We rent field machines to vegetable and rice growers, who are short of drivers and often work on wet soil. We want a driverless half-track farm tractor of 83 kW, with front ballast and a 2.4 m rotary tiller, and customers will use it hard.

1. Volume: 100 a year.
2. Till at least 150 mm deep.
3. Soil: no more than 60 kPa mean pressure under the tracks, counting the weight of tractor, ballast and tiller on them alone.
4. Clear ridges 350 mm high between wheels and tracks.
5. Turn within a radius of 4.3 m at the outer front wheel.
6. Reach 25 km/h, and climb and hold on 10° ramps.
7. Lift 3,500 kg at the lower link ends through an ISO 730 category 2 hitch. Drive implements through an ISO 500 type 1 stub (35 mm, six splines) at nominal 540, 750 and 1,000 rpm.
8. Gates: tractor no wider than 2.3 m, mirrors included.
9. Transport with tiller on our low loader: deck 7.0 m long and 0.85 m high, load up to 3.0 m wide and 7.0 t, road limit 4.0 m high.
10. Run 6 hours at full power on one filling.
11. Work unmanned by satellite, with corrections on 920 MHz radio. See obstacles ahead and behind, and stop by button, by radio, or when the radio is lost (ISO 18497). Electrics are 12 V.
12. Carry a driver on the road, protected in a roll-over to OECD Code 4.
13. Our yards have hoists and hand tools only. Tracks, track wheels and tines must be changeable there. No more than ten grease points on the tractor.
14. Factory cost with tiller: 80,000 dollars.

The maker should be an established farm machinery builder with its own machining, gear cutting, plate, press, welding, paint and assembly shops. It should have regular suppliers of castings, forgings, plastics, rubber, glass, engines, hydraulics and electronics.

**Design reasoning**

**What the field and the low loader ask**

1. *Loads.* I budget 5,760 kg, or 56.5 kN. On a 10° ramp that needs 56.5 x sin 10° = 9.8 kN, plus about 5.6 kN of rolling resistance. At the track's drive radius of 0.35 m this is 5.4 kN m. The 7 t limit leaves room for iron cases and a steel cab, so I buy no light alloys for them.

**Tracks that spare the soil and clear the ridges**

2. *Belt.* Each belt has 1,230 mm on the ground and is 450 wide. 56.5 kN / (2 x 1.23 x 0.45 m²) = 51 kPa. A 350 belt would give 66 kPa and fail.

3. *Triangular track, drive wheel on top.* In a low oval track the 700 mm drive wheel would run on the belt at ground level, with the axle 435 high. The feet of the rear case reach 317 below the axle, which would leave 118 mm above the ground, for ridges of 350. The triangle puts the axle at 790.

4. *The frame rocks about the axle.* The inner yoke turns on the axle housing, and the outer one on a bearing at the shaft's end. With a pivot 200 mm lower, the drive wheel would shift 200 x sin 8° = 28 mm within its belt. When the belt meets a 10° ramp, the front wheel is 1,765 mm up it. The tractor then tilts atan(311 / 2,400) = 7.4°, so the stops stand at ±8°.

5. *Track wheels.* Cast idlers and rollers run in pairs beside the belt's guide lugs, on 60 mm shafts in sealed taper rollers. At rated drive, a pull of 36 kN on an idler pair bends the shaft by 18,000 x 90 / 21,200 = 76 MPa; the 12 kN m of point 10 bend it by about 130. The wheels are bolted on, so a yard can change them.

**Steering with driven front wheels**

6. *Wheelbase 2,400, outer lock 40°.* The radius is 2,400 / sin 40° + 140 = 3.87 m. A wheelbase of 2,700 would give 4.34 m and fail.

7. *Bevel gears at the kingpins.* A single universal joint at the 48° inner lock would make the wheel's speed swing between cos 48° = 0.67 and 1 / cos 48° = 1.49 times the shaft's. Bevel pairs turn evenly at any lock. The front wheels lead the belts by 5% on their unloaded radius.

8. *Steering ram.* I assume 14 kN on each tyre. Turning it at standstill takes 0.7 x 14 x 0.189 = 1.85 kN m. At full lock the levers are 120 and 162 mm, so the ram needs 27 kN. A 63/36 ram gives 33.6 kN at its full 160 bar. I rate it at 25 kN for steady work, so full lock at standstill draws on its peak. The bonnet's flanks are scooped in to let the tyres pass.

**One engine for tracks, wheels and tiller**

9. *Stepless gearbox with two ranges.* The controller needs to set any speed within a range without a shift, so I buy a hydro-mechanical unit instead of a stepped gearbox. The ranges are 30.1:1 and 11.4:1. The low one is rated at 14 kN m on the tracks. In the high one, 2,500 / 11.4 = 219 rpm gives 29 km/h.

10. *Final gears 17:63, module 6, 65 wide.* With the full hitch load, a belt carries up to 43 kN. At a grip of 0.8 it passes 12 kN m, which puts 63 kN on a pinion tooth and about 540 MPa at its root. That calls for case-hardened 16MnCr5. The shafts are 42CrMo4.

11. *PTO.* Three gear pairs give 543, 756 and 1,044 rpm. Full power at the lowest is 1,460 N m.

**Hitch and tiller**

12. *Two lift rams of 80 bore at 196 bar.* Near level, the link ends rise 740 mm per radian of the lift arms: 34.3 x 0.74 = 25.4 kN m. The rams give 33 there. At the top the need is 20.9 against 27.6. Ram arm and lift arm share a hub on each side, so the only torque in the rockshaft is the difference between the sides.

13. *Mounted tiller with side drive.* The train is 5.92 m long; a trailed tiller would make it longer and need a lift of its own. A central chain case would leave a strip uncut, so the chain runs at the left end. There are 52 bolted tines on a 2,400 mm rotor. Gauge wheels on bolted stems set the depth in steps of 40 mm.

**Working without a driver, and carrying one**

14. *Stopping.* The button and the radio receiver open a two-channel relay. It cuts the valves, the steering motor and the engine controller, and springs apply the brakes. These hold 2 x 2,000 x 63 / 17 = 14.8 kN m; the ramp asks 3.4.

15. *Roof unit.* Raised, the aerial's tip is 3,169 high, and on the loader it would pass 4.0 m by 19 mm. The unit folds forward by 80°, to 3,007.

16. *Cab.* The rear pillars run down as posts to an 80 x 80 x 8 beam over the rear mounts. An 88 kN crush load puts 44 x 0.23 = 10 kN m on this beam. With walls of 6 and mount holes of 44 mm it would bear only about 9 at the holes. With walls of 8 and holes of 40 it bears about 11 there, without the floor's help. An M20 bolt through each rubber mount keeps the cab on the tractor.

17. *Fuel.* 83 kW x 0.23 kg/kWh / 0.84 = 22.7 L/h, or 136 L in 6 hours. The main tank holds about 143 L, and the linked filler tank adds nearly 30.

**Making 100 a year to a cost**

The cost aim rules out forging dies and large pressing tools for the frames, so those are cut plate.

- *Cases, track wheels, ballast:* sand-cast iron. The front, range and PTO cases have 14 mm side walls and 1.2° of draft. Two stepped 14 mm dowels locate each joint between the transmission cases.
- *Knuckles, axle arms and heads:* ductile iron. The knuckle has a steering arm at both ends, so one casting serves both sides.
- *Gears and shafts:* hobbed and turned, with straight splines.
- *Front frame, yokes, hitch, tiller frame:* mostly laser-cut S355, welded.
- *Cab:* bent and sawn hollow sections.
- *Curved body panels:* pressed 1.2 mm DC01. The chain case is 2 mm, in two draws, so its sides taper.
- *Rims:* spun. *Wheel discs:* pressed.
- *Tanks:* moulded HDPE with 5 mm walls. *Roof unit shells and dash cowl:* thermoformed 3 mm ASA.
- *Bought:* engine, stepless unit, clutches, bevel sets, brakes, rams, belts, tyres, coolers, exhaust cans, glass, seat, sensors.

**Cables and hoses**

- The oil cooler and refrigerant hoses are clipped flat to the frame rails where they pass the front tyres.
- The roof harness comes up the right front pillar and crosses to the roof unit on its folding axis.
- The headlamp lead has a loop by the bonnet hinge.

**Assembly**

1. Build the gear trains into the rear case. Press each final pinion and its bearings onto the brake shaft on the bench, and pass it in through the brake's bore. Dowel on the range and PTO cases.
2. Join engine and front case, bolt them to the range case, then add the front frame with its axle.
3. Add coolers, exhaust, front wheels and ballast.
4. Fit the hitch, then the track frames. Lay on the belts, and add the front idlers and outer wheels last.
5. Unbolt the drawbar and couple the tiller. Hang the tanks, fit the bonnet and lower on the glazed cab. Then add its steps, the exhaust stack and the doors.

For a belt change, the front idlers and outer wheels come off and the belt lifts over the drive wheel.

**Check against the brief**

- Power 83 kW and volume of 100: met by the choice of engine and processes.
- Tilling width: the blades sweep 2.38 m, nominally 2.4. Depth: met, with the tiller level 152 mm at the fourth step and about 190 at the deepest. The chain case then runs in the soil; a wear shoe for its 2 mm sheet isn't in the model yet and must be added.
- Ground pressure: met, 51 kPa. Adding up the pieces suggests nearer 6,100 kg, which gives 54.
- Clearance: met, 394 mm under the lower kingpins' grease nipples on unloaded tyres. Loaded tyres sink by an estimated 45 mm, but the nipples stand inside the rims; between the wheels about 370 mm stays free.
- Turning: met by geometry, 3.87 m. True rolling asks 55° of the inner wheel, so it scrubs by 7°; how far this and the tracks' drag widen the turn on soil is to be tested. Tyre gaps at full lock and full axle rock are estimated at 15 mm, to be tested.
- Speed: met, 29 km/h. Ramp: met, 5.4 of 14 kN m to climb and 3.4 of 14.8 to hold.
- Lift: met in ram force over the whole travel; the strength of links, arms and top cover is to be tested. With the linkage's own weight I estimate a peak of 27.3 kN m, just over the flat rating of 27, but it falls where the rams give 33. Hitch pins, their spacing and the PTO stub's size: met. Full power at 540 rpm twists the stub's 28.2 mm core by 330 MPa, so its fatigue life has to be worked out. The hitch's other ISO 730 dimensions are still to be checked.
- Tractor width: met, 2.06 m over the mirrors.
- Transport: met at 5.92 m long, 2.63 m wide, 3.01 m high folded and about 6.1 t.
- Fuel: met, 136 L of just over 150 above the suction hose.
- 12 V and 920 MHz: met. Steering by satellite, obstacle detection and stopping to ISO 18497: to be tested. The only stop button is in the cab; one within reach from the ground has to be worked out.
- Driver: seat, belt, mirrors and lamps are fitted; road rules are still to be checked.
- Roll-over: to be tested, and a weak spot. The crush load puts 10 kN m on the rear beam, which bears about 11 at its mount holes. That load is for a tractor of 4,400 kg. If the 340 kg by which the pieces exceed the budget are all in the tractor, the beam gets 44 x 4,740 / 4,400 x 0.23 = 10.9 kN m, and no margin is left. So the beam needs doubling plates round these holes before the test, and the side and rear loads on the posts must be calculated.
- Yard service: met. Grease points: met, eight nipples, or ten points with the two grease-filled belt tensioners.
- Hard use: missed at the tiller chain. Full power at 540 rpm pulls it with 46 kN, against a breaking load of about 125, and a margin of 2.7 is too thin. A duplex chain would double it, but would set the pull about 16 mm farther out. The 50 mm cross shaft would then bend at its bearing by 46,000 x 64 / 12,270 = 240 MPa instead of 180. So the shaft ends, bearings, sprockets and chain case must be worked out together, for a stronger drive before release. The model still has the single chain, whose life is to be tested.
- Cost: not costed, so the 80,000 dollars aren't shown; bought units and shop hours must be added up before release. Plate weldments, bought drive units and shared castings serve it.

Other weak spots:

- Safe guarding of the cardan shaft is missed. With the hitch far below working depth and fully tilted, the guard meets the drawbar. A torn guard would bare the turning shaft, so the drawbar must be unbolted whenever the tiller is coupled; the tractor can't tow meanwhile. A place for it to ride has to be worked out. The model still has it bolted on with the tiller coupled.
- The M16 heads on the axle heads bear on cast skin, and need spot faces.
- The rear axle housing, PTO case and pinion quill may show small casting voids; their feeders must be settled with the foundry.

design.py (build123d, millimetres) builds the pieces and their assembly, and ends with product, the parts list, where each made piece names the folder of its shop programs. Its other words: bodies: what moves as one, the first standing still; joins: how the copies of a body hold; joints: a tree, each at 0 in the pose drawn; stops: copies that meet at the end of a range; loops: pins that close a linkage; couples: gears, screws, belts and cables; rolls: how it runs on the floor; springs: their two ends; cables: drawn only; order: each copy with the way it comes from, and how far; show: about six seconds of the product at work; along: threaded on before the wire is fixed; digs: goes into the ground; yearly: how many are made in a year; spec: the ratings, loads, sizes and flows of such a product; drives: what moves each axis; tools: tool points with their payload; tolerances: datums, sizes and fits that matter, by piece. Part 1 of 8:

FILE: design.py
"""Driverless half-track farm tractor, 83 kW, with front ballast and a 2.4 m rotary tiller.

The rear axle lies at x = 0, the nose points to -x and the left side is -y. Body panels, glass and frame plates
keep the vehicle's datum as their origin, as a body shop draws them; all other pieces stand on their own axis.
"""
import math
from contextlib import contextmanager
from functools import cache

from build123d import *


def circle_of(radius, count, start=0, centre=(0, 0)):
    angles = [math.radians(start + 360 * k / count) for k in range(count)]
    return [(centre[0] + radius * math.cos(a), centre[1] + radius * math.sin(a)) for a in angles]


# Main sizes
WHEELBASE, FRONT_TREAD, REAR_TREAD = 2400, 1460, 1440
AXLE_Z, CLEARANCE, ROOF_Z = 790, 485, 2745

# Fits and standard parts
TIGHT, GRIP, SHRINK = 0.02, 0.04, 0.08  # interference of bearing seats, what a splined hub adds to that, and of plain press fits
PLAY, TIP_PLAY, LEAD_IN, DRAFT = 0.1, 0.3, 1, 1.2
PUSH_FIT = 0.03  # play under a bearing ring that stands still in its load
CLOSURE = 0.08  # a bronze bush is bored this much over its size, and loses it when it is pressed in
NIPPLE, GREASE_HOLE, PIVOT_GREASE, YOKE_GREASE, ROCKSHAFT_GREASE = 6, 9, 29, 14, 24  # thread, the hole behind it, and its place along each bush
PITCH = {3: 0.5, 4: 0.7, 5: 0.8, 6: 1, 8: 1.25, 10: 1.5, 12: 1.75, 16: 2, 20: 2.5}  # ISO 261
PASS = {3: 3.4, 4: 4.5, 5: 5.5, 6: 6.6, 8: 9, 10: 11, 12: 13.5, 16: 17.5, 20: 22}  # ISO 273 medium
HEXAGON = {4: (7, 2.8, 3.2), 6: (10, 4, 5.2), 8: (13, 5.3, 6.8), 10: (16, 6.4, 8.4), 12: (18, 7.5, 10.8), 16: (24, 10, 14.8), 20: (30, 12.5, 18)}  # flats, head, nut
WELD_NUT_HOLE = {8: 10.5, 16: 19}  # DIN 929
# Straight splines by outside diameter: count, inside diameter and width, to ISO 14; 35 is the PTO stub of ISO 500
SPLINES = {30: (6, 26, 6), 35: (6, 28.2, 8.7), 40: (8, 36, 7), 46: (8, 42, 8), 50: (8, 46, 9), 58: (8, 52, 10), 78: (10, 72, 12)}
PTO_GROOVE = (29.4, 38, 6.8)  # diameter, distance from the end, radius
BEARINGS = {"NUP206": (30, 62, 16), "NUP208": (40, 80, 18), "NUP210": (50, 90, 20),
            "30208": (40, 80, 19.75), "32010": (50, 80, 20), "32012": (60, 95, 23), "32016": (80, 125, 29)}  # ISO 15 and ISO 355
DOWEL, DOWEL_DEPTH, SHIM = 14, 14, 1
DOWEL_PLAY, DOWEL_POSITION = 0.1, 0.12  # what the free half of a dowel is under size, and the zone that each of its H7 holes lies in
SEAL_WIDTH, CLIP_DEPTH, CLIP_GROOVE = 10, 13, (83.5, 2.65)  # a DIN 472 circlip lies between seal and bearing

# Materials and finishes
IRON, DUCTILE, S235, S355, DC01 = "cast iron", "ductile iron", "mild steel S235", "structural steel S355", "steel DC01"
SHAFT_STEEL, GEAR_STEEL, BRONZE = "alloy steel 42CrMo4", "case-hardening steel 16MnCr5", "phosphor bronze"
RED, BLACK, CREAM, YELLOW, SILVER = "#d8141c paint", "#303032 paint", "#f1eec4 paint", "#c9c412 paint", "#c4c6c8 paint"
TRIM, RUBBER, STEEL, BLACKENED, LENS = "#343436 plastic", "#2a2a2b rubber", "steel", "blackened steel", "#b2c2bc plastic"

UP, DOWN, FORE, AFT, LEFT, RIGHT = (0, 0, 1), (0, 0, -1), (-1, 0, 0), (1, 0, 0), (0, -1, 0), (0, 1, 0)
SIDES = {"left": -1, "right": 1}
CUT = Mode.SUBTRACT

# Transmission: shaft heights, the faces between the cases, and walls
CRANK_Z, RANGE_Z, PINION_Z = 1000, 860, 720
ENGINE_X, RANGE_X, REAR_X, PTO_X, TAIL_X = -1400, -760, -400, 240, 490
END_WALL, CASE_WALL, FLANGE, WEB_Y = 35, 14, 20, (61, 93)
CASE_HALF, CASE_TOP, CASE_ROOM = 200, 1110, 165
JOURNAL, GEAR_SEAT, HEAVY_JOURNAL, HEAVY_SEAT, SLEEVE = 40, 46, 50, 58, 78
# Gears as module, driving teeth, driven teeth, face width
LOW_RANGE, HIGH_RANGE, FINAL_DRIVE = (5, 17, 39, 50), (5, 30, 26, 50), (6, 17, 63, 65)
PTO_GEARS = {540: (3, 20, 92, 30), 750: (3, 26, 86, 30), 1000: (3, 33, 79, 30)}  # 543, 756 and 1044 rpm at rated speed
REAR_BEVEL = (11, 39)
PTO_Z = CRANK_Z - PTO_GEARS[540][0] * sum(PTO_GEARS[540][1:3]) / 2
DIFF_X = -math.sqrt((FINAL_DRIVE[0] * sum(FINAL_DRIVE[1:3]) / 2) ** 2 - (AXLE_Z - PINION_Z) ** 2)
LOW_X, HIGH_X, CLUTCH_LENGTH, FINAL_Y = -470, -709, 90, 95
PTO_GEAR_X, PTO_CLUTCH_X, PTO_END, SPLINE_LENGTH = {1000: 255, 750: 320, 540: 385}, -260, 590, 76
FRONT_CASE_BOLTS = [(x, y) for x in (-140, 140) for y in (60, 15, -65, -140, -190)]
RANGE_CASE_BOLTS = [(x, y) for x in (-179, 179) for y in (60, -85, -230, -375)]
PTO_CASE_BOLTS = [(x, y) for x in (-179, 179) for y in (45, -125, -295)]
ENGINE_BOLTS = [(x, y) for x in (-68, 68) for y in (45, -10, -170)]
FRONT_CASE_DOWELS, RANGE_CASE_DOWELS, PTO_CASE_DOWELS, ENGINE_DOWELS = ([(-x, y), (x, y)] for x, y in ((140, -102), (179, -158), (179, -40), (75, -90)))
# Oil reaches each clutch through a pipe in the case wall and a ring that stands still on the clutch's neck
FEED_PIPE, FEED_NECK, FEED_RING, FEED_PORT, LOCK_PORT = 11.5, 88, 20, 50, (170, -49)
STEPLESS_PORTS, FRONT_CLUTCH_BOLT, QUILL = [(-40, 260), (-40, 330)], (0, PINION_Z - CRANK_Z - 62), 95
STEPLESS_BOLTS = [(x, y) for x in (-88, 88) for y in (40, -170)]
COVER_SIDE_ROW, COVER_END_ROW = 178, 222  # the bolts stand closest round the rockshaft and the top link bracket
COVER_BOLTS = [(x, side * COVER_SIDE_ROW) for x in (-370, -200, -30, 110) for side in SIDES.values()] + [(COVER_END_ROW, y) for y in (-70, 0, 70)]
CHEEK_BOLTS = [(x, side * COVER_SIDE_ROW) for x in (165, COVER_END_ROW) for side in SIDES.values()]
HITCH_BOLTS = [(y, z) for y in (-140, -75, 75, 140) for z in (535, 620)]
DRAIN_AT, SUCTION_AT = (-35, 526), (25, 542)
# Rear axle
AXLE_D, AXLE_SEAT, AXLE_END, HOUSING_LENGTH, HOUSING_SPIGOT, YOKE_JOURNAL = 80, 78, 925, 346, 150, 160
HOUSING_BOLTS, BRAKE_BOLTS, RETAINER_BOLTS = circle_of(120, 8, 22.5), circle_of(76, 4, 45), circle_of(71, 6, 30)
HUB_Y, AXLE_COLLAR, BRAKE_SPIGOT = 610, AXLE_END - 40, 130

# Engine bay
BLOCK_X, BLOCK_HALF, BELL_X, FAN_Z, FAN_BELT_X = (-2120, -1490), 150, ENGINE_X - 20, 1240, -2140
CRANK_PULLEY, FAN_PULLEY, ALTERNATOR_PULLEY, ALTERNATOR_AXIS = 66, 60, 30, 68
BELL_BOLTS, DAMPER_BOLTS = [p for p in circle_of(196, 12) if p[1] > -150], circle_of(125, 4, 45)
BELL_DOWELS, BELL_SLOT = circle_of(196, 2, 45), 1.5  # the second stands in a slot of the cover, which points at the first
CAN_X, CAN_Y, CAN_Z, CAN_SHELF_Z = (-1960, -1410), 112, 1650, 1520
CAN_FEET, SHELF_BOLTS = (-1890, -1560), [(x, y) for x in (-2070, -1990) for y in (-45, 45)]
COOLERS = {"Radiator": (-2330, 80, 270, 1540), "Charge cooler": (-2430, 60, 250, 1480), "Oil cooler": (-2510, 40, 240, 1400), "Condenser": (-2620, 30, 230, 1340)}
AIR_CLEANER_X, COVER_POST_AT = -2725, (-1863, 1220)
COMPRESSOR_AT, ALTERNATOR_AT, SEPARATOR_AT, ECU_AT, COMPRESSOR_PULLEY = (-2020, 1070), (-2020, 1230), (-1700, 1100), (-1750, 1250), 50
PUMP_AT, STARTER_AT = (BLOCK_X[0] + 40, 222, 1105), (BLOCK_X[1] - 10, -182, 1048)  # flanges on the timing gear case and on the flywheel housing
PUMP_BOLTS, PUMP_PILOT, STARTER_BOLTS, STARTER_PILOT = circle_of(53.2, 2), 82.55, circle_of(64, 2, 90), 76  # the pump's is SAE J744 A
SHROUD, SHROUD_CORNER = (240, 255, 64), 35  # half width, half height, and depth to the middle of the fan; its corners are bevelled for the tyres
# Exhaust stack
STACK_X, STACK_Y, STACK_D, STACK_FOOT, SHIELD_Z, EXHAUST_D = -1455, 700, 90, 1090, (1300, 2190), 60
TAIL_PIPE_Z, BELLOWS_Z, PIPE_CLAMP_Y, PIPE_CLAMP_EAR, LOWER_STAY_Z = 790, 925, 450, 55, 1080
# Front frame and ballast
FRONT_X, RAIL, DECK_Z, DECK_X = -WHEELBASE, 20, 950, (-2900, -2175)
RAIL_BOLTS = [(x, 905) for x in (-2060, -1760, -1680, -1600, -1530)]
CARRIER_BOLTS = [(x, z) for x in (-2930, -2790) for z in (800, 900)]
BALLAST_COUNT, BALLAST_WIDTH, BALLAST_ROD, BALLAST_GATE, BALLAST_BEAM = 14, 50, (-3272, 824), (-3295, 813), (-3200, -3100, 750, 900)
# Front axle
WHEEL_Z, KINGPIN_Y, AXLE_ROCK, STEER_DRAWN = 557, 590, 11, 32
DROP, CENTRE_HALF, PIVOT_X, PIVOT_SEAT = PINION_Z - WHEEL_Z, 90, 140, 100
FRONT_BEVEL, HUB_PLANETARY, MITRE_BACK, MITRE_ROOM = (8, 38), (22, 70), 64, 126  # teeth; a kingpin gear's back from its apex, and the bore round it
ARM_BOLTS, ARM_DOWELS, CAP_BOLTS, FOOT_BOLTS = circle_of(118, 6), circle_of(118, 2, 90), circle_of(74, 4, 45), circle_of(36, 2, 90)
HEAD_BOLTS, HEAD_DOWELS = [(x, y) for x in (-108, 108) for y in (-48, 48)], circle_of(108, 2)
RAM_BOLTS, SUPPORT_BOLTS = [(x, y) for x in (-35, 35) for y in (-55, 55)], [(29, y) for y in (-46, 0, 46)]
RAM_DOWELS = circle_of(55, 2, 90)
KNUCKLE_TOP, KNUCKLE_FOOT, KNUCKLE_BACK, KNUCKLE_MOUTH, RING_GEAR = 80, -98, -96, 112, (200, 35)
HEAD_TOP, HEAD_FOOT, HEAD_FACE, JAW, TRUNNION, FOOT_PIN = 70, -78, -86, (-305, -265), 75, 45
STEERING_TIP, RAM_X, RAM_Z, RAM_REACH, RAM_STROKE = (-170, 50), -165, -135, 300, 121  # full lock is 40 degrees on the outer wheel and 48 on the inner
# Front wheel: 360/70R24 on a W12 rim
TYRE_WIDTH, TYRE_LUGS, HUB_FACE, RIM_WALL, DISC_WALL, RIM_WELL = 360, 20, 185, 5, 8, 275
WHEEL_BOLTS, RIM_BOLTS = circle_of(101.5, 8), circle_of(250, 6, 30)
VALVE_HOLE = 15.5  # for a TR218A tube valve; ETRTO gives 15.7
WHEEL_OFFSET = FRONT_TREAD / 2 - KINGPIN_Y

# Crawlers
BELT_WIDTH, CARCASS, TREAD_LUG, GUIDE_LUG, GUIDE_WIDTH = 450, 35, 50, 50, 80
DRIVE_R, DRIVE_PINS, PIN_R, PIN_D, DRIVE_GAP = 350, 18, 318, 30, 90
IDLER_R, ROLLER_R, BELT_FLOOR = 185, 115, CARCASS + TREAD_LUG
IDLERS = [(x, BELT_FLOOR + IDLER_R) for x in (-635, 595)]  # 1230 of belt on the ground
ROLLERS = [(x, BELT_FLOOR + ROLLER_R - 1) for x in (-320, -20, 280)]  # they sink 1 into the rubber
STATION_D, STATION_HALF, TRACK_WHEEL = 115, 48, 130
SPINDLE, SPINDLE_SEAT, SPINDLE_COLLAR = 60, 90, 13  # diameter, its depth in each wheel, and half the gap between its bearings
BEAM_X, BEAM_Z, BEAM_SECTION = (-400, 390), 375, (200, 100, 8)
CROSS_ARM_X, CROSS_ARM, YOKE, YOKE_Y = 320, 70, 25, (530, 905)
CRAWLER_ROCK, STOP_Y, PEG_D, PEG_HEAD, ROCK_STOP = 8, 436, 50, 60, (60, 35)
DRIVE_BOLTS = circle_of(105, 8, 22.5)

# Three-point hitch, ISO 730 category 2: pins 28 and 25.5, shoulders 825 apart
LINK_PIN, TOP_PIN, SHOULDERS, EYE_WIDTH, LUG = 28, 25.5, 825, 45, 20
ROCKSHAFT_AT, ROCKSHAFT_D, LIFT_ARM, RAM_ARM, ARM_DRAWN, LIFT_RANGE = (200, 1230), 60, 380, 170, 0, (-31, 35)
PIVOT_Y, LINK_PIVOT, RAM_PIVOT, TOP_PIVOT, LIFT_POINT = 240, (340, 545), (345, 680), (520, 1150), 400
LOWER_HITCH, TOP_HITCH, LEVEL_STROKE = (1130, 600), (1060, 1280), 35
HITCH_FACE, TOP_BALL, BALL_SOCKET, STAY_Y, STAY_LENGTH = PTO_X + 40, 51, 72, 440, 505
DRAWBAR_Z, DRAWBAR_BOLTS, STRAP_X, VALVE_BOLTS = 560, [(330, 0), (420, 0)], 605, [(-330, 0), (-90, 0)]

# Rotary tiller
TILLER_HALF, SIDE_PLATE, CROSS_SHAFT, ROTOR, TOOL_BAR = 1240, 10, (1600, 716), (1670, 246), (1290, 490)
GEARBOX_HALF, GEARBOX_NOSE, CROWN_END, CROSS_START, TILLER_BEVEL = 250, 230, 245, 335, (13, 30)
QUILL_FACE, QUILL_SPIGOT, QUILL_FLANGE, QUILL_BOLTS, PINION_BEARINGS = 140, 144, 12, circle_of(88, 6), (104, 182)
CHAIN_PITCH, CHAIN_ROLLER, SPROCKETS, CHAIN_Y = 38.1, 22.23, (12, 14), -1302  # ISO 606 24A
CASE_R, CASE_DEPTH, CASE_LIP = 125, 85, 30
ROTOR_D, ROTOR_HALF, TINE_RINGS, TINES_A_RING, TINE_STAGGER = 90, 1200, 13, 4, 38
STUB_CIRCLE, STUB_FLANGE = 68, 168  # radius of the bolts at each end of the rotor, and the flange that they grip
TINE_BOLTS, STUB_BOLTS = [(66, -16), (92, 8)], circle_of(STUB_CIRCLE, 6)
FLAP_HINGE, FLAP_SWING, SPRING_Y = (2010, 395), 25, (-800, -450, 450, 800)
GAUGE_WHEEL, GAUGE_R, GAUGE_Y = (940, 180), 178, 1010  # outside the belts
GAUGE_X, GAUGE_STEP, GAUGE_STEPS = GAUGE_WHEEL[0], 40, 5  # each hole lets the tines 40 deeper, down to 190

# Cab: centre lines of the frame in side view
CAB_TUBE, CAB_Y, SILL_Z, HEADER_Z, GLASS, LAP = (60, 60, 3), 600, 1100, 2500, 6, 15
CAB_IN, CAB_OUT = CAB_Y - CAB_TUBE[0] / 2, CAB_Y + CAB_TUBE[0] / 2
FRONT_PILLAR = [(-1290, 1060), (-1310, 1480, 1500), (-1250, 1980, 1500), (-1040, 2518)]
FENDER_TUBE = [(-900, 1055), (-770, 1450, 600), (-450, 1725, 600), (-130, 1805, 600), (290, 1805)]
REAR_PILLAR = [(165, FENDER_TUBE[-1][1] + 30), (50, HEADER_Z - 30)]
FLOOR_Z, SEAT_Z, FLOOR_SHEET, BULKHEAD_X, SEAT_X, COLUMN_X = 1124, 1384, 4, -1250, -340, -1110
# The roll-over frame: the rear pillars run on as posts to a beam over the rear mounts, and every mount has a through bolt
FRONT_MOUNT, REAR_MOUNT, MOUNT_HEIGHT, MOUNT_SLEEVE, MOUNT_HOLE = (-1200, 520), (40, 370), 30, 30, 40
POST_TUBE, DECK_BEAM, SHELF = (60, 60, 5), (80, 80, 8), 40
DECK_FOOT = SEAT_Z - FLOOR_SHEET
REAR_POST = [(REAR_MOUNT[0], DECK_FOOT), (REAR_PILLAR[0][0], FENDER_TUBE[-1][1] - 30)]
FRONT_SEAT, REAR_SEAT = FLOOR_Z - FLOOR_SHEET - DECK_BEAM[1] - MOUNT_HEIGHT, DECK_FOOT - DECK_BEAM[1] - MOUNT_HEIGHT
SEAT_BOLTS = [(SEAT_X + x, y) for x in (-170, 170) for y in (-295, 295)]
PEDALS = [(-1120, -250), (-1120, 230), (-1120, 340)]
DOOR_SWING, HINGE_HEIGHT, HANDLE_AT, WIPER_Z = 70, 28, (-1180, 1640), 1720
STALK_Z, BEACON_AT, BEACON_Z, BEACON_PLATE = 1870, (-1222, 675), 2140, 8

# Bonnet: control rows of x, top height, crown half width, crown height, half width at the seam, ridge height, half width there, at the waist and at the foot.
# Under the ridge the flanks are scooped in, so that the tyres pass at full lock with the axle at its stop.
BONNET = [(-2935, 1471, 10, 1469, 28, 1090, 185, 152, 190), (-2890, 1506, 35, 1502, 150, 1115, 285, 260, 290), (-2790, 1595, 55, 1590, 320, 1146, 345, 296, 258),
          (-2660, 1684, 70, 1679, 378, 1180, 370, 292, 220), (-2530, 1757, 85, 1748, 404, 1212, 388, 310, 254), (-2420, 1775, 108, 1758, 411, 1240, 408, 310, 266),
          (-2370, 1783, 120, 1762, 413, 1253, 410, 304, 264), (-2190, 1811, 150, 1778, 415, 1303, 412, 284, 238), (-1950, 1845, 178, 1797, 404, 1375, 402, 332, 300),
          (-1650, 1878, 198, 1820, 376, 1462, 382, 342, 350), (-1365, 1905, 210, 1838, 343, 1545, 358, 325, 345)]
SEAM_START, SEAM_SLOPE, PANEL, BONNET_FOOT, BONNET_SWING = (-2935, 1464), 0.16, 1.2, 952, 45
BONNET_EDGE = [(-1360, 1502), (-1873, 1366, 1200), (-2095, 1245, 280), (-2170, 1074, 30), (-2275, 1074, 100), (-2520, BONNET_FOOT, 400), (-2950, BONNET_FOOT), (-2846, 1151, 60),
               (-2772, 1371, 40), (-2562, 1457, 40), (-2470, 1590)]
VENTS = [[(-2270, 1461, 6), (-2351, 1298, 6), (-2706, 1200, 6), (-2657, 1330, 6)], [(-2398, 1226, 6), (-2471, 1094, 6), (-2772, 1032, 6), (-2728, 1126, 6)]]
GRILLE, GRILLE_Z, GRILLE_LEAN, GRILLE_SHEET = [(0, -2925, 4), (265, -2815, 4), (256, -2660, 4), (320, -2170)], 1370, 4, 1.5
GRILLE_FOOT = [(-2825, DECK_Z + 6), (-2770, 1012), (-2430, 1075), (-2100, 1260)]  # the lower edge of its wings rises inside the scooped flanks
MESH_SLOT, MESH_PITCH, SIDE_MESH = 8, 11, [(-2645, -2480, 1081, 1390), (-2470, -2300, 1161, 1450)]  # slots for the woven mesh
COVER_Y, BONNET_HINGE_Y, BONNET_HINGE_Z, COVER_SCREWS = 328, 53, 1835, [(-1500, 1376), (-1500, 985)]
FIREWALL_BOLTS = [(y, z) for y in (-260, 260) for z in (1000, 1075)]
# Roof: control rows of x and height at the edge, at the shoulder and in the middle
ROOF = [((-1020, 2545), (-1115, 2598), (-1190, 2612)), ((-700, 2640), (-760, 2688), (-800, 2704)), ((-300, 2728), (-320, 2752), (-340, 2762)),
        ((50, 2732), (50, 2750), (50, 2752)), ((400, 2716), (404, 2722), (415, 2728))]
EAVES_Z, ROOF_FLARE, VISOR_X, VISOR_LAMPS, REAR_LAMPS = HEADER_Z + 30, 0.4, -1128, [(y, 2541) for y in (-455, -288, 288, 455)], (715, 860)
LAMP_BAR, ANTENNA_LUG_Y, BLIND_BOLTS = (250, 2618), 200, [(-960, -470), (-960, 470)]
# Fenders: control rows of the inner edge, the outer edge and its half width
FENDER = [((-896, 1066), (-850, 1060), 760), ((-850, 1210), (-795, 1190), 805), ((-770, 1440), (-705, 1395), 848), ((-610, 1600), (-545, 1520), 842),
          ((-430, 1730), (-360, 1615), 842), ((-130, 1806), (-60, 1680), 842), ((150, 1806), (200, 1692), 842), ((285, 1806), (385, 1695), 842)]
FENDER_TAIL, TAIL_LAMP_Y, TAIL_LAMP_SCREWS = (Vector(388, 0, 1690), Vector(635, 0, 1468)), 750, [(0, -40), (0, 40)]
SKIRT_Y, FENDER_STAYS = 828, [(-450, 1500), (20, 1600)]
# Roof unit
HOOP_X, HOOP_Z, HOOP_D, ANTENNA_AT, ANTENNA_PIVOT, ANTENNA_FOLD, GUIDE_R, AERIAL_TOP = -1085, 2668, 33.7, (-1130, 2728), (-1250, 2703), 80, 42, 3167
# Tanks and steps
TRAY_Z, TRAY_SHEET, TANK_WALL, FUEL_TANK, FILLER_AT, LINK_AT = 509, 8, 5, (-1380, -335, -460, -210, 1100), (-1550, -715), (-412, 560)
UPPER_STEP, LOWER_STEP, STEP_BOLTS = (-1262, -885, 803), (-1320, -996), (-1190, -990)
HANGER_BOLTS = [(y, 865) for y in (260, 330)]

# Electrics
BATTERY_AT, FUSE_BOX_AT, HARNESS_AT, BOARD_AT, STOP_BUTTON_AT, ARMREST_AT = (-1060, 380), (-510, 455), (-400, 455), (-230, 455), (-160, 500), (-430, 440)
BOARD, SPACER, CONSOLE, CONSOLE_TOP, SCANNER_REACH = (160, 100, 1.6), 15, (-580, -70, 345, 560), 330, 165
BOARD_HOLES = [(x, y) for x in (-74, 0, 74) for y in (-44, 44)]
BATTERY_BOLTS = [(BATTERY_AT[0] + x, BATTERY_AT[1]) for x in (-222, 222)]
FUSE_BOX_BOLTS = [(FUSE_BOX_AT[0], FUSE_BOX_AT[1] + y) for y in (-80, 80)]
CONSOLE_BOLTS = [(x, y) for x in (CONSOLE[0] - 20, CONSOLE[1] + 20) for y in (410, 530)]
STOP_RELAY_AT, CLIMATE_AT = (-250, 370), (-320, -HARNESS_AT[1])
STOP_RELAY_TOP, STOP_RELAY_BOLTS, CLIMATE_BOLTS = 70, [(-58, 0), (58, 0)], [(x, y) for x in (-200, 200) for y in (-60, 60)]


# ---------------------------------------------------------------- sketches and features


def corner(before, spot, after):
    """Start, middle and end of the arc that rounds the corner (x, y, radius)."""
    here = Vector(spot[:2])
    a, b = (Vector(before[:2]) - here).normalized(), (Vector(after[:2]) - here).normalized()
    half = math.acos(a.dot(b)) / 2
    reach = spot[2] / math.tan(half)
    return here + a * reach, here + (a + b).normalized() * (spot[2] / math.sin(half) - spot[2]), here + b * reach


def polyline(points, closed=False):
    """A wire through (x, y) points; a third number rounds that corner."""
    count = len(points)
    stops = [corner(points[i - 1], p, points[(i + 1) % count]) if len(p) > 2 else (Vector(p),) for i, p in enumerate(points)]
    edges = []
    for i, stop in enumerate(stops):
        if len(stop) == 3:
            edges.append(Edge.make_three_point_arc(*stop))
        if (closed or i < count - 1) and (stops[(i + 1) % count][0] - stop[-1]).length > 1e-6:
            edges.append(Edge.make_line(stop[-1], stops[(i + 1) % count][0]))
    return Wire(edges)


def facing(wire, plane):
    face = Face(wire)
    return plane * (face if face.normal_at().Z > 0 else -face)


def outline(points, plane=Plane.XY):
    """A sketch bounded by points, on a plane."""
    return facing(polyline(points, closed=True), plane)


def oblong(x0, x1, y0, y1, radius=0):
    return [(x, y, radius) if radius else (x, y) for x, y in ((x0, y0), (x1, y0), (x1, y1), (x0, y1))]


def both_sides(points):
    """Half an outline, and its image across x = 0."""
    return [*points, *[(-p[0], *p[1:]) for p in points[::-1] if p[0]]]


def shifted(points, by, closed=False):
    """The same run of lines and arcs, moved to its left."""
    out, count = [], len(points)
    for i, p in enumerate(points):
        here = Vector(p[:2])
        a = (here - Vector(points[i - 1][:2])).normalized() if closed or i else None
        b = (Vector(points[(i + 1) % count][:2]) - here).normalized() if closed or i < count - 1 else a
        a = b if a is None else a
        moved = here + Vector(-a.Y - b.Y, a.X + b.X) * (by / (1 + a.dot(b)))
        out.append((moved.X, moved.Y, *[r - by * math.copysign(1, a.cross(b).Z) for r in p[2:]]))
    return out


def band(points, thickness, plane=Plane.XY):
    """The section of a sheet whose middle runs through points."""
    return outline(shifted(points, thickness / 2) + shifted(points, -thickness / 2)[::-1], plane)


def wrap(circles, grow=0):
    """The line that a belt takes round circles (x, y, radius), listed anticlockwise."""
    pairs = zip(circles, circles[1:] + circles[:1])
    leave = [math.atan2(b[1] - a[1], b[0] - a[0]) - math.acos((a[2] - b[2]) / math.dist(a[:2], b[:2])) for a, b in pairs]
    on = lambda c, angle: (c[0] + (c[2] + grow) * math.cos(angle), c[1] + (c[2] + grow) * math.sin(angle))
    edges = []
    for i, c in enumerate(circles):
        middle = leave[i - 1] + (leave[i] - leave[i - 1]) % math.tau / 2
        edges.append(Edge.make_three_point_arc(on(c, leave[i - 1]), on(c, middle), on(c, leave[i])))
        edges.append(Edge.make_line(on(c, leave[i]), on(circles[(i + 1) % len(circles)], leave[i])))
    return Wire(edges)


def hull(circles, grow=0, plane=Plane.XY):
    return facing(wrap(circles, grow), plane)


def meeting(a, a_radius, b, b_radius):
    """Where two links from a and b meet, on the left of the line from a to b."""
    way = Vector(b) - Vector(a)
    along = (a_radius ** 2 - b_radius ** 2 + way.length ** 2) / (2 * way.length)
    return Vector(a) + way.normalized() * along + Vector(UP).cross(way.normalized()) * math.sqrt(a_radius ** 2 - along ** 2)


def at(origin, z_dir=UP, x_dir=None):
    """A place whose Z points along z_dir. Along the vehicle its Y is upright; across it, its X points aft."""
    z_dir = Vector(z_dir)
    return Plane(origin, x_dir=x_dir or ((0, z_dir.X, 0) if abs(z_dir.X) > 0.5 else AFT), z_dir=z_dir).location


def upright(y, x=0, z=0):
    """The place of a piece that is drawn in side view."""
    return at((x, y, z), LEFT)


def wall_at(y, side):
    """The plane at y that faces side; points (x, z) go onto it by seen_from."""
    return Plane((0, y, 0), x_dir=AFT, z_dir=(0, side, 0))


def seen_from(side, points):
    return [(x, -side * z) for x, z in points]


def side_view(y=0):
    """The plane at y whose sketch axes are the vehicle's x and z; it faces left."""
    return Plane.XZ.offset(-y)


def turned(profile, mode=Mode.ADD):
    """Revolves (radius, z) points about Z."""
    revolve(outline(profile, Plane.XZ), Axis.Z, mode=mode)


def plate(sketch, thickness, mode=Mode.ADD):
    """Extrudes a sketch, or a list of points, evenly to both sides."""
    extrude(outline(sketch) if isinstance(sketch, list) else sketch, thickness / 2, both=True, mode=mode)


def ring(bore, outside, z0, z1, edge=0):
    r0, r1 = bore / 2, outside / 2
    chamfered = [(r0, z0 + edge), (r0 + edge, z0), (r1 - edge, z0), (r1, z0 + edge), (r1, z1 - edge), (r1 - edge, z1), (r0 + edge, z1), (r0, z1 - edge)]
    turned(chamfered if edge else oblong(r0, r1, z0, z1))


def stepped(start, *steps):
    """A shaft along Z from start through (diameter, end) steps, with a lead-in at both ends."""
    points, z = [], start
    for d, end in steps:
        points += [(d / 2, z), (d / 2, end)]
        z = end
    r0, r1 = points[0][0], points[-1][0]
    turned([(0, start), (r0 - LEAD_IN, start), (r0, start + LEAD_IN), *points[1:-1], (r1, z - LEAD_IN), (r1 - LEAD_IN, z), (0, z)])


def rod(d, start, end, mode=Mode.ADD, end_d=None):
    """A cylinder or cone between two points."""
    way = Vector(end) - Vector(start)
    base = Plane(start, z_dir=way)
    add(Solid.make_cone(d / 2, end_d / 2, way.length, base) if end_d else Solid.make_cylinder(d / 2, way.length, base), mode=mode)


def block(x0, x1, y0, y1, z0, z1, radius=0, mode=Mode.ADD):
    box = Solid.make_box(abs(x1 - x0), abs(y1 - y0), abs(z1 - z0), Plane((min(x0, x1), min(y0, y1), min(z0, z1))))
    add(box.fillet(radius, box.edges()) if radius else box, mode=mode)


def holes(d, points, plane=Plane.XY, depth=None):
    """Holes square to a plane: right through, or so deep below it."""
    top, length = (0, depth) if depth else (4000, 8000)
    add([Solid.make_cylinder(d / 2, length, Plane(plane.from_local_coords((*p[:2], top)), z_dir=-plane.z_dir)) for p in points], mode=CUT)


def tapped(size, points, plane, depth):
    """Blind threads below a plane, drilled three pitches deeper."""
    holes(size, points, plane, depth)
    holes(round(size - PITCH[size], 1), points, plane, depth + 3 * PITCH[size])


def radial_hole(d, z):
    """A hole from the Z axis out through the +X wall."""
    rod(d, (0, 0, z), (200, 0, z), CUT)


def dowel_holes(points, plane):
    holes(DOWEL, points, plane, DOWEL_DEPTH + 1)
    holes(DOWEL - 0.5, points, plane, DOWEL_DEPTH + 7)


def level(z, way=UP):
    return Plane((0, 0, z), x_dir=AFT, z_dir=way)


def spline_slot(d):
    """The floor, the side and the width of the slot beside each tooth of a splined shaft."""
    count, inside, width = SPLINES[d]
    return round((inside / 2 - 0.15) * math.cos(math.pi / count), 1), (width - PLAY) / 2, 6 if d <= 50 else 10


def splines(*seats):
    """Splines of (diameter, from, to) on a shaft along Z, with a tooth toward +X."""
    for d, z0, z1 in seats:
        floor, side, gap = spline_slot(d)
        slot = Solid.extrude(outline(oblong(z0 - gap / 2, z1 + gap / 2, -gap / 2, gap / 2, gap / 2), Plane(at((floor, 0, 0), AFT, UP))), (12, 0, 0))
        pitch = 360 // SPLINES[d][0]
        space = (Pos(0, side + gap / 2) * slot + Rot(0, 0, pitch) * Pos(0, -side - gap / 2) * slot).solid()
        add([Rot(0, 0, angle) * space for angle in range(0, 360, pitch)], mode=CUT)


def splined_bore(d, z0=-400, z1=400):
    count, inside, width = SPLINES[d]
    groove = Solid.make_box(d, width, z1 - z0, Plane((d / 4, -width / 2, z0))) & Solid.make_cylinder((d - GRIP) / 2, z1 - z0, Plane((0, 0, z0), x_dir=FORE))
    rod(inside, (0, 0, z0), (0, 0, z1), CUT)
    add([Rot(0, 0, 360 * k / count) * groove.solid() for k in range(count)], mode=CUT)


def locking_groove(end):
    """The groove of an ISO 500 type 1 stub, in which the yoke's pin lies."""
    d, back, radius = PTO_GROOVE
    add(Solid.make_torus(d / 2 + radius, radius, level(end - back)), mode=CUT)


def splined_hub(d, outside, z0, z1):
    ring(SPLINES[d][1], outside, z0, z1, LEAD_IN)
    splined_bore(d)


def clipped_seat(spot, plane, depth):
    """An 80 bore for a bearing and its seal, with the groove for the circlip between them."""
    holes(80, [spot], plane, depth)
    holes(CLIP_GROOVE[0], [spot], plane.offset(CLIP_GROOVE[1] - CLIP_DEPTH), CLIP_GROOVE[1])


def spur_gear(module, teeth, width, seat):
    """Involute teeth of 20 degrees with 0.05 module of backlash, on a splined seat."""
    pitch = module * teeth / 2
    base, root, tip = pitch * math.cos(math.radians(20)), pitch - 1.25 * module, pitch + module
    involute = lambda r: math.tan(math.acos(base / r)) - math.acos(base / r)
    half = lambda r: (math.pi / 2 - 0.05) / teeth + involute(pitch) - involute(max(r, base))
    polar = lambda r, angle: Vector(r * math.cos(angle), r * math.sin(angle))
    nose, fillet_points = 0.3 * module, []  # the rounded corner of the hob rolls out the root
    sunk, aside_by = 1.25 * module - nose, module * (math.pi / 4 + 0.025 - 1.25 * math.tan(math.radians(20))) - nose * math.tan(math.radians(35))
    for slope in map(math.radians, (0, 15, 30, 45, 55, 62, 67)):
        x, y = pitch - sunk - nose * math.cos(slope), sunk * math.tan(slope) + nose * math.sin(slope)
        fillet_points.append((math.hypot(x, y), math.pi / teeth - math.atan2(y, x) - (aside_by - sunk * math.tan(slope)) / pitch))
    foot = fillet_points[-1][0]
    fillet_points[-1] = (foot, half(foot))
    radii, edges = [foot + (tip - foot) * share for share in (0, 0.1, 0.3, 0.6, 1)], []
    for k in range(teeth):
        middle, step = k * math.tau / teeth, math.tau / teeth
        for way in (-1, 1):
            edges.append(Edge.make_spline([polar(r, middle + way * half(r)) for r in radii]))
            edges.append(Edge.make_spline([polar(r, middle + way * angle) for r, angle in fillet_points]))
        edges.append(Edge.make_three_point_arc(*[polar(tip, middle + way * half(tip)) for way in (-1, 0, 1)]))
        edges.append(Edge.make_three_point_arc(*[polar(root, middle + a) for a in (fillet_points[0][1], step / 2, step - fillet_points[0][1])]))
    extrude(facing(Wire(edges), Plane.XY), width)
    r = SPLINES[seat][1] / 2
    turned([(0, 0), (r + LEAD_IN, 0), (r, LEAD_IN), (r, width - LEAD_IN), (r + LEAD_IN, width), (0, width)], CUT)
    splined_bore(seat)


def box_section(width, height, wall, plane=Plane.XY):
    """A cold-formed hollow section, EN 10219."""
    outer = polyline(oblong(-width / 2, width / 2, -height / 2, height / 2, 2 * wall), closed=True)
    inner = polyline(oblong(wall - width / 2, width / 2 - wall, wall - height / 2, height / 2 - wall, wall), closed=True)
    return plane * Face(outer, [inner])


def bent_tube(points, d, wall=0, height=None):
    """A rod, tube or (with height) hollow section, bent in the XY plane through points."""
    path = polyline(points)
    heading = (Vector(points[1][:2]) - Vector(points[0])).normalized()
    start = Plane(Vector(points[0]), x_dir=Vector(UP).cross(heading), z_dir=heading)
    bores = [Wire.make_circle(d / 2 - wall, start)] if wall else []
    sweep(box_section(d, height, wall, start) if height else Face(Wire.make_circle(d / 2, start), bores), path)


def tub(rim, floor, depth, edge, wall=0, skirt=0):
    """The solid of a shell that tapers from its rim outline at z = 0 to its floor outline, with a rounded edge.
    With wall: the room inside it; skirt carries it on below the rim."""
    between = lambda share: [(a[0] + (b[0] - a[0]) * share, a[1] + (b[1] - a[1]) * share, a[2] - wall) for a, b in zip(rim, floor)]
    ways = [(Vector(b[:2]) - Vector(a[:2])).normalized() for a, b in zip(rim, rim[1:] + rim[:1])]
    inward = [wall * math.hypot(1, way.cross(Vector(b[:2]) - Vector(a[:2])).Z / depth) for way, a, b in zip(ways, rim, floor)]
    moves = [(ways[i] * inward[i - 1] - ways[i - 1] * inward[i]) / ways[i - 1].cross(ways[i]).Z for i in range(len(rim))]
    wires = [level(z) * polyline([(x + m.X, y + m.Y, r) for (x, y, r), m in zip(between(z / depth), moves)], closed=True) for z in (-skirt, depth - wall)]
    solid = Solid.make_loft(wires, ruled=True)
    return solid.fillet(edge - wall, solid.faces().sort_by(Axis.Z)[-1].edges())


def shell(form, wall, bosses=()):
    for one in (form, *bosses):
        add(tub(*one))
    for one in (form, *bosses):
        add(tub(*one, wall, skirt=1), mode=CUT)


# ---------------------------------------------------------------- the list of pieces

pieces = {}


def title(function):
    return function.__name__.removeprefix("make_").replace("_", " ").capitalize()


def made(material, finish, **more):
    """Enters a piece that the maker makes."""
    def enter(function):
        pieces[title(function)] = {"folder": function.__name__.removeprefix("make_"), "material": material, "finish": finish, **more}
        return cache(function)
    return enter


def bought(name, kg=None, finish=None, **more):
    """Enters a standard part or a unit that is sold as such."""
    def enter(function):
        pieces[title(function)] = {"bought": name, **({"grams": round(kg * 1000), "finish": finish or STEEL} if kg else {"finish": finish}), **more}
        return cache(function)
    return enter


def male(size, z0, z1):
    return {"male": True, "d": size, "pitch": PITCH[size], "from": [0, 0, z0], "to": [0, 0, z1]}


# ---------------------------------------------------------------- standard parts


def make_bolt(size, length):
    flats, head, _ = HEXAGON[size]
    with BuildPart() as part:
        extrude(outline(circle_of(flats / math.sqrt(3), 6)), head)
        rod(size, (0, 0, 0), (0, 0, -length))
    return part.part


def make_nut(size):
    flats, _, height = HEXAGON[size]
    with BuildPart() as part:
        extrude(outline(circle_of(flats / math.sqrt(3), 6)), height)
        rod(0.94 * flats, (0, 0, height), (0, 0, height + 0.3 * size), end_d=0.8 * flats)  # the locking insert
        holes(size, [(0, 0)])
    return part.part


def make_bearing_ring(code, outer):
    bore, outside, width = BEARINGS[code]
    race = bore + (outside - bore) / 3
    with BuildPart() as part:
        r, gap, back = (race + PLAY * outer) / 2, outer * PLAY / 2, (outside if outer else bore) / 2
        turned([(back, 0), (r, 0), (r, 4 - gap), (r + 3, 4 - gap), (r + 5, width - 4 + gap), (r, width - 4 + gap), (r, width), (back, width)])
    return part.part


def weld_nut(size, flats, height):
    with BuildPart() as part:
        extrude(outline(circle_of(flats / math.sqrt(3), 6)), height)
        rod(WELD_NUT_HOLE[size] - PLAY, (0, 0, 0), (0, 0, -size / 10))
        holes(size, [(0, 0)])
    return part.part


@bought("hexagon weld nut DIN 929 M8", 0.006, material=S235)
def make_weld_nut_8():
    return weld_nut(8, 14, 6.5)


@bought("hexagon weld nut DIN 929 M16", 0.03, material=S235)
def make_weld_nut_16():
    return weld_nut(16, 24, 13)


@bought("internal circlip DIN 472 80x2.5", 0.022, BLACKENED, material="spring steel", flexible=True)
def make_circlip():
    with BuildPart() as part:
        ring(71, CLIP_GROOVE[0], 0, 2.5)
        block(0, 50, -9, 9, 0, 3, mode=CUT)
    return part.part


@bought("hardened stepped dowel pin 14 m6 / 14 c6 x 28", 0.034)
def make_dowel():
    with BuildPart() as part:
        stepped(-DOWEL_DEPTH, (DOWEL + TIGHT, 0), (DOWEL - DOWEL_PLAY, DOWEL_DEPTH))
    return part.part


@bought("shim pack DIN 988 63x80, chosen at assembly in steps of 0.05", 0.015)
def make_bearing_shim():
    with BuildPart() as part:
        ring(63, 80 - PLAY, 0, SHIM)
    return part.part


@bought("oil filler plug M20 with breather and bonded seal", 0.09, threads=[male(20, 0, -20)])
def make_filler_plug():
    with BuildPart() as part:
        add(make_bolt(20, 20))
        rod(24, (0, 0, 10), (0, 0, 26))
    return part.part


@bought("grease nipple DIN 71412 AM6, taper thread", 0.003, "zinc steel", threads=[male(NIPPLE, 0, -4.5)])
def make_grease_nipple():
    with BuildPart() as part:
        turned([(0, -4.5), (NIPPLE / 2, -4.5), (NIPPLE / 2, 2), (2.2, 2), (2.2, 6.5), (3.25, 7.5), (3.25, 8.5), (2, 10.5), (0, 10.5)])
        extrude(outline(circle_of(7 / math.sqrt(3), 6), level(1)), 3)
        holes(2, [(0, 0)])
    return part.part


@bought("radial shaft seal DIN 3760 30x62x10 NBR", 0.03, RUBBER, material="rubber NBR")
def make_shaft_seal_30():
    with BuildPart() as part:
        ring(30, 62, 0, SEAL_WIDTH)
    return part.part


@bought("radial shaft seal DIN 3760 40x80x10 NBR", 0.04, RUBBER, material="rubber NBR")
def make_shaft_seal_40():
    with BuildPart() as part:
        ring(40, 80, 0, SEAL_WIDTH)
    return part.part


@bought("radial shaft seal DIN 3760 50x62x10 NBR", 0.02, RUBBER, material="rubber NBR")
def make_shaft_seal_50():
    with BuildPart() as part:
        ring(HEAVY_JOURNAL, 62, 0, SEAL_WIDTH)
    return part.part


@bought("radial shaft seal DIN 3760 60x80x10 NBR", 0.04, RUBBER, material="rubber NBR")
def make_shaft_seal_60():
    with BuildPart() as part:
        ring(60, 80, 0, SEAL_WIDTH)
    return part.part


@bought("cassette seal 70x95x10, NBR lips inside a steel case and sleeve", 0.12, RUBBER, material="rubber NBR")
def make_hub_seal():
    with BuildPart() as part:
        ring(70, 95, 0, SEAL_WIDTH)
    return part.part


@bought("end cover seal 62x10 NBR", 0.03, RUBBER, material="rubber NBR")
def make_small_bore_cap():
    with BuildPart() as part:
        turned([(0, 0), (31, 0), (31, SEAL_WIDTH), (27, SEAL_WIDTH), (27, 3), (0, 3)])
    return part.part


# ---------------------------------------------------------------- transmission and rear axle

FRONT_CASE = (RANGE_X - ENGINE_X, 123, 105, -235, 32)  # length, half width, top and bottom from the crank line, end wall
RANGE_CASE = (REAR_X - RANGE_X, 163, 105, -415, END_WALL)
PTO_CASE = (TAIL_X - PTO_X, 163, 85, -335, END_WALL)
RANGE_NECK, SYNCHRO_NECK, PTO_NECK = CLUTCH_LENGTH - 12, 17, -38  # where the feed ring lies on each clutch
RANGE_FEEDS = [LOW_X - RANGE_NECK, HIGH_X + HIGH_RANGE[3] + RANGE_NECK]
PTO_FEEDS = [x + PTO_GEARS[speed][3] + SYNCHRO_NECK for speed, x in PTO_GEAR_X.items()]


def case_body(case, wall=0, start=0):
    """A drafted case from its joint face along Z, or with wall the room in it."""
    length, half, top, bottom, end_wall = case
    wires = []
    for z in (start, length - end_wall * bool(wall)):
        inset = wall + z * math.tan(math.radians(DRAFT))
        wires.append(level(z) * polyline(oblong(inset - half, half - inset, bottom + inset, top - inset, 44 - inset), closed=True))
    solid = Solid.make_loft(wires, ruled=True)
    return solid.fillet(6, solid.faces().sort_by(Axis.Z)[-1].edges()) if wall else solid


def gear_case(case, flange_bolts, flange_dowels, top_seat, *shaft_heights):
    length, half, top, bottom, _ = case
    reach = abs(flange_bolts[0][0]) + 15
    add(case_body(case))
    extrude(outline(oblong(-reach, reach, bottom - 3, top + 3, 25)), FLANGE, taper=DRAFT)
    add(case_body(case, CASE_WALL), mode=CUT)
    holes(PASS[12], flange_bolts)
    holes(DOWEL, flange_dowels)
    holes(top_seat, [(0, 0)], level(length), 27)
    holes(top_seat - 10, [(0, 0)])
    for z in shaft_heights:
        clipped_seat((0, z - CRANK_Z), level(length), END_WALL)


@made(IRON, BLACK)
def make_front_case():
    with BuildPart() as part:
        gear_case(FRONT_CASE, FRONT_CASE_BOLTS, FRONT_CASE_DOWELS, 80)
        dowel_holes(ENGINE_DOWELS, level(FRONT_CASE[0]))
        holes(18, STEPLESS_PORTS, Plane.YZ.offset(130), 40)  # for the charge and flushing hoses
        holes(PASS[20], ENGINE_BOLTS)
        holes(18, [(0, 190)], Plane.YZ.offset(-90), 40)  # for the lead of the swash plate valve
    return part.part


@made(IRON, BLACK)
def make_range_case():
    with BuildPart() as part:
        gear_case(RANGE_CASE, RANGE_CASE_BOLTS, RANGE_CASE_DOWELS, 80, RANGE_Z, PINION_Z)
        dowel_holes(FRONT_CASE_DOWELS, level(RANGE_CASE[0]))
        holes(FEED_PIPE, [(PINION_Z - CRANK_Z, REAR_X - x) for x in RANGE_FEEDS], Plane.YZ.offset(-130), 40)
        holes(15, [(60, -213)])  # the front case drains through here
        tapped(12, FRONT_CASE_BOLTS, level(RANGE_CASE[0]), 23)
        tapped(10, [*STEPLESS_BOLTS, FRONT_CLUTCH_BOLT], level(RANGE_CASE[0]), 20)
    return part.part

@made(IRON, BLACK)
def make_pto_case():
    with BuildPart() as part:
        gear_case(PTO_CASE, PTO_CASE_BOLTS, PTO_CASE_DOWELS, 62, PTO_Z)
        holes(FEED_PIPE, [(PTO_Z - CRANK_Z, x - PTO_X) for x in PTO_FEEDS], Plane.YZ.offset(170), 40)
        tapped(10, [(x, y + PTO_Z - CRANK_Z) for x, y in SHIELD_BOLTS], level(PTO_CASE[0]), 20)
    return part.part


SHIELD_BOLTS, SHIELD_LENGTH = [(x, y) for x in (-90, 90) for y in (-60, 60)], 205  # it laps the shaft's guard by 50, ISO 4254-1


@made(S235, BLACK)
def make_pto_shield():
    with BuildPart() as part:
        plate(band([(-145, SHIELD_LENGTH), (-145, 1.5, 5), (145, 1.5, 5), (145, SHIELD_LENGTH)], 3, Plane.XZ), 200)
        plate(band([(100, 1.5), (125, 1.5, 5), (125, SHIELD_LENGTH)], 3, Plane.YZ), 270)
        holes(100, [(0, 0)])
        holes(PASS[10], SHIELD_BOLTS)
    return part.part


def rear_case_room(top=CASE_TOP + 30):
    with BuildPart() as part:
        block(REAR_X + END_WALL, PTO_X - END_WALL, -CASE_ROOM, CASE_ROOM, CLEARANCE + 22, top, 12)
        for side in SIDES.values():  # webs for the bearings beside the differential
            block(REAR_X, DIFF_X + 65, side * WEB_Y[0], side * WEB_Y[1], CLEARANCE, PINION_Z + 65, 10, CUT)
    return part.part


@made(IRON, BLACK)
def make_rear_case():
    with BuildPart() as part:
        wall_y = CASE_HALF - 8
        extrude(outline(both_sides([(0, CLEARANCE), (wall_y, CLEARANCE + 5, 20), (wall_y, CASE_TOP)]), Plane.YZ.offset(REAR_X)), PTO_X - REAR_X)
        for side in SIDES.values():
            for x, z, d in ((0, AXLE_Z, 284), (DIFF_X, PINION_Z, 180)):
                rod(d + 6, (x, side * wall_y, z), (x, side * CASE_HALF, z), end_d=d)
        for x in (REAR_X + 110, PTO_X - 200):  # feet, by which it stands and is clamped
            rod(44, (x, 0, CLEARANCE + 5), (x, 0, CLEARANCE - 12), end_d=40)
        add(rear_case_room(), mode=CUT)
        for side in SIDES.values():
            axle_pad, brake_pad = (Plane(at((x, side * CASE_HALF, z), (0, side, 0))) for x, z in ((0, AXLE_Z), (DIFF_X, PINION_Z)))
            holes(HOUSING_SPIGOT, [(0, 0)], axle_pad, 10 + PLAY)
            holes(116, [(0, 0)], axle_pad, 40)
            holes(16, HOUSING_BOLTS, axle_pad, 40)
            holes(BRAKE_SPIGOT, [(0, 0)], brake_pad, 40)
            holes(QUILL, [(0, 0)], brake_pad, CASE_HALF)
            tapped(10, BRAKE_BOLTS, brake_pad, 20)
        for d, spot in ((12, DRAIN_AT), (40, SUCTION_AT)):
            rod(d, (REAR_X, *spot), (REAR_X + 50, *spot), CUT)
        rod(FEED_PIPE, (PTO_CLUTCH_X + PTO_NECK, 0, CRANK_Z), (PTO_CLUTCH_X + PTO_NECK, CASE_HALF, CRANK_Z), CUT)
        for x, way, seats, passage, flange_bolts, pins in ((REAR_X, FORE, {CRANK_Z: 18, RANGE_Z: 18, PINION_Z: 20 + SHIM}, 625, RANGE_CASE_BOLTS, RANGE_CASE_DOWELS),
                                                           (PTO_X, AFT, {CRANK_Z: 18, PTO_Z: 18}, 705, PTO_CASE_BOLTS, PTO_CASE_DOWELS)):
            end = Plane(at((x, 0, CRANK_Z), way))
            for z, depth in seats.items():
                holes(80, [(0, z - CRANK_Z)], end, depth)
                holes(70, [(0, z - CRANK_Z)], end, 40)
            holes(40, [(0, passage - CRANK_Z)], end, 40)  # the three cases share their oil
            tapped(12, flange_bolts, end, 23)
            dowel_holes(pins, end)
        holes(20, HITCH_BOLTS, Plane.YZ.offset(PTO_X), END_WALL)
        tapped(12, COVER_BOLTS + CHEEK_BOLTS, level(CASE_TOP), 23)
    return part.part


@made(GEAR_STEEL, STEEL)
def make_low_pinion():
    with BuildPart() as part:
        spur_gear(LOW_RANGE[0], LOW_RANGE[1], LOW_RANGE[3], GEAR_SEAT)
    return part.part


@made(GEAR_STEEL, STEEL)
def make_low_gear():
    with BuildPart() as part:
        spur_gear(LOW_RANGE[0], LOW_RANGE[2], LOW_RANGE[3], SLEEVE)
    return part.part


@made(GEAR_STEEL, STEEL)
def make_high_pinion():
    with BuildPart() as part:
        spur_gear(HIGH_RANGE[0], HIGH_RANGE[1], HIGH_RANGE[3], GEAR_SEAT)
    return part.part


@made(GEAR_STEEL, STEEL)
def make_high_gear():
    with BuildPart() as part:
        spur_gear(HIGH_RANGE[0], HIGH_RANGE[2], HIGH_RANGE[3], SLEEVE)
    return part.part


@made(GEAR_STEEL, STEEL)
def make_final_pinion():
    with BuildPart() as part:
        spur_gear(FINAL_DRIVE[0], FINAL_DRIVE[1], FINAL_DRIVE[3], HEAVY_SEAT)
    return part.part


@made(GEAR_STEEL, STEEL)
def make_final_gear():
    with BuildPart() as part:
        spur_gear(FINAL_DRIVE[0], FINAL_DRIVE[2], FINAL_DRIVE[3], AXLE_SEAT)
    return part.part


def pto_gear(speed, driven):
    module, *teeth, width = PTO_GEARS[speed]
    with BuildPart() as part:
        spur_gear(module, teeth[driven], width, SLEEVE if driven else JOURNAL)
    return part.part


@made(GEAR_STEEL, STEEL)
def make_pto_pinion_540():
    return pto_gear(540, False)


@made(GEAR_STEEL, STEEL)
def make_pto_gear_540():
    return pto_gear(540, True)


@made(GEAR_STEEL, STEEL)
def make_pto_pinion_750():
    return pto_gear(750, False)


@made(GEAR_STEEL, STEEL)
def make_pto_gear_750():
    return pto_gear(750, True)


@made(GEAR_STEEL, STEEL)
def make_pto_pinion_1000():
    return pto_gear(1000, False)


@made(GEAR_STEEL, STEEL)
def make_pto_gear_1000():
    return pto_gear(1000, True)


# The lengthwise shafts are measured from the rear axle, as the cases are, and the cross shafts from the middle.
RANGE_SHOULDER, PINION_SHOULDER = RANGE_X + CLIP_DEPTH + BEARINGS["NUP208"][2], RANGE_X + CLIP_DEPTH + SHIM + BEARINGS["30208"][2]
PTO_SHOULDER = TAIL_X - CLIP_DEPTH - BEARINGS["NUP208"][2]
RANGE_SPLINES = [(JOURNAL, RANGE_X - 40, RANGE_X + 1), (GEAR_SEAT, RANGE_SHOULDER, HIGH_X + HIGH_RANGE[3]), (GEAR_SEAT, LOW_X, REAR_X)]
PINION_SPLINES = [(JOURNAL, RANGE_X - 50, RANGE_X - 4), (GEAR_SEAT, PINION_SHOULDER, LOW_X + 1), (HEAVY_JOURNAL, REAR_X + 19, REAR_X + 60)]
PTO_DRIVE_SPLINES = [(JOURNAL, RANGE_X + 100, RANGE_X + 141), (JOURNAL, PTO_CLUTCH_X - 51, PTO_CLUTCH_X)]
PTO_PINION_SPLINES = [(JOURNAL, PTO_CLUTCH_X, PTO_CLUTCH_X + 95), (JOURNAL, PTO_GEAR_X[1000] - 1, TAIL_X - 29)]
PTO_SPLINES = [(GEAR_SEAT, PTO_X, PTO_SHOULDER - 8), (35, PTO_END - SPLINE_LENGTH, PTO_END)]
BRAKE_SPLINES = [(HEAVY_JOURNAL, 3, 37), (HEAVY_SEAT, WEB_Y[1], FINAL_Y + FINAL_DRIVE[3]), (HEAVY_JOURNAL, CASE_HALF + 1, CASE_HALF + 45)]
AXLE_SPLINES = [(AXLE_SEAT, FINAL_Y, FINAL_Y + FINAL_DRIVE[3]), (AXLE_SEAT, HUB_Y - 42, HUB_Y + 50)]


@made(SHAFT_STEEL, STEEL)
def make_range_shaft():
    with BuildPart() as part:
        stepped(RANGE_X - 40, (JOURNAL + TIGHT, RANGE_SHOULDER), (GEAR_SEAT + TIGHT, HIGH_X + HIGH_RANGE[3]), (54, LOW_X), (GEAR_SEAT + TIGHT, REAR_X), (JOURNAL + TIGHT, REAR_X + 20))
        splines(*RANGE_SPLINES)
    return part.part
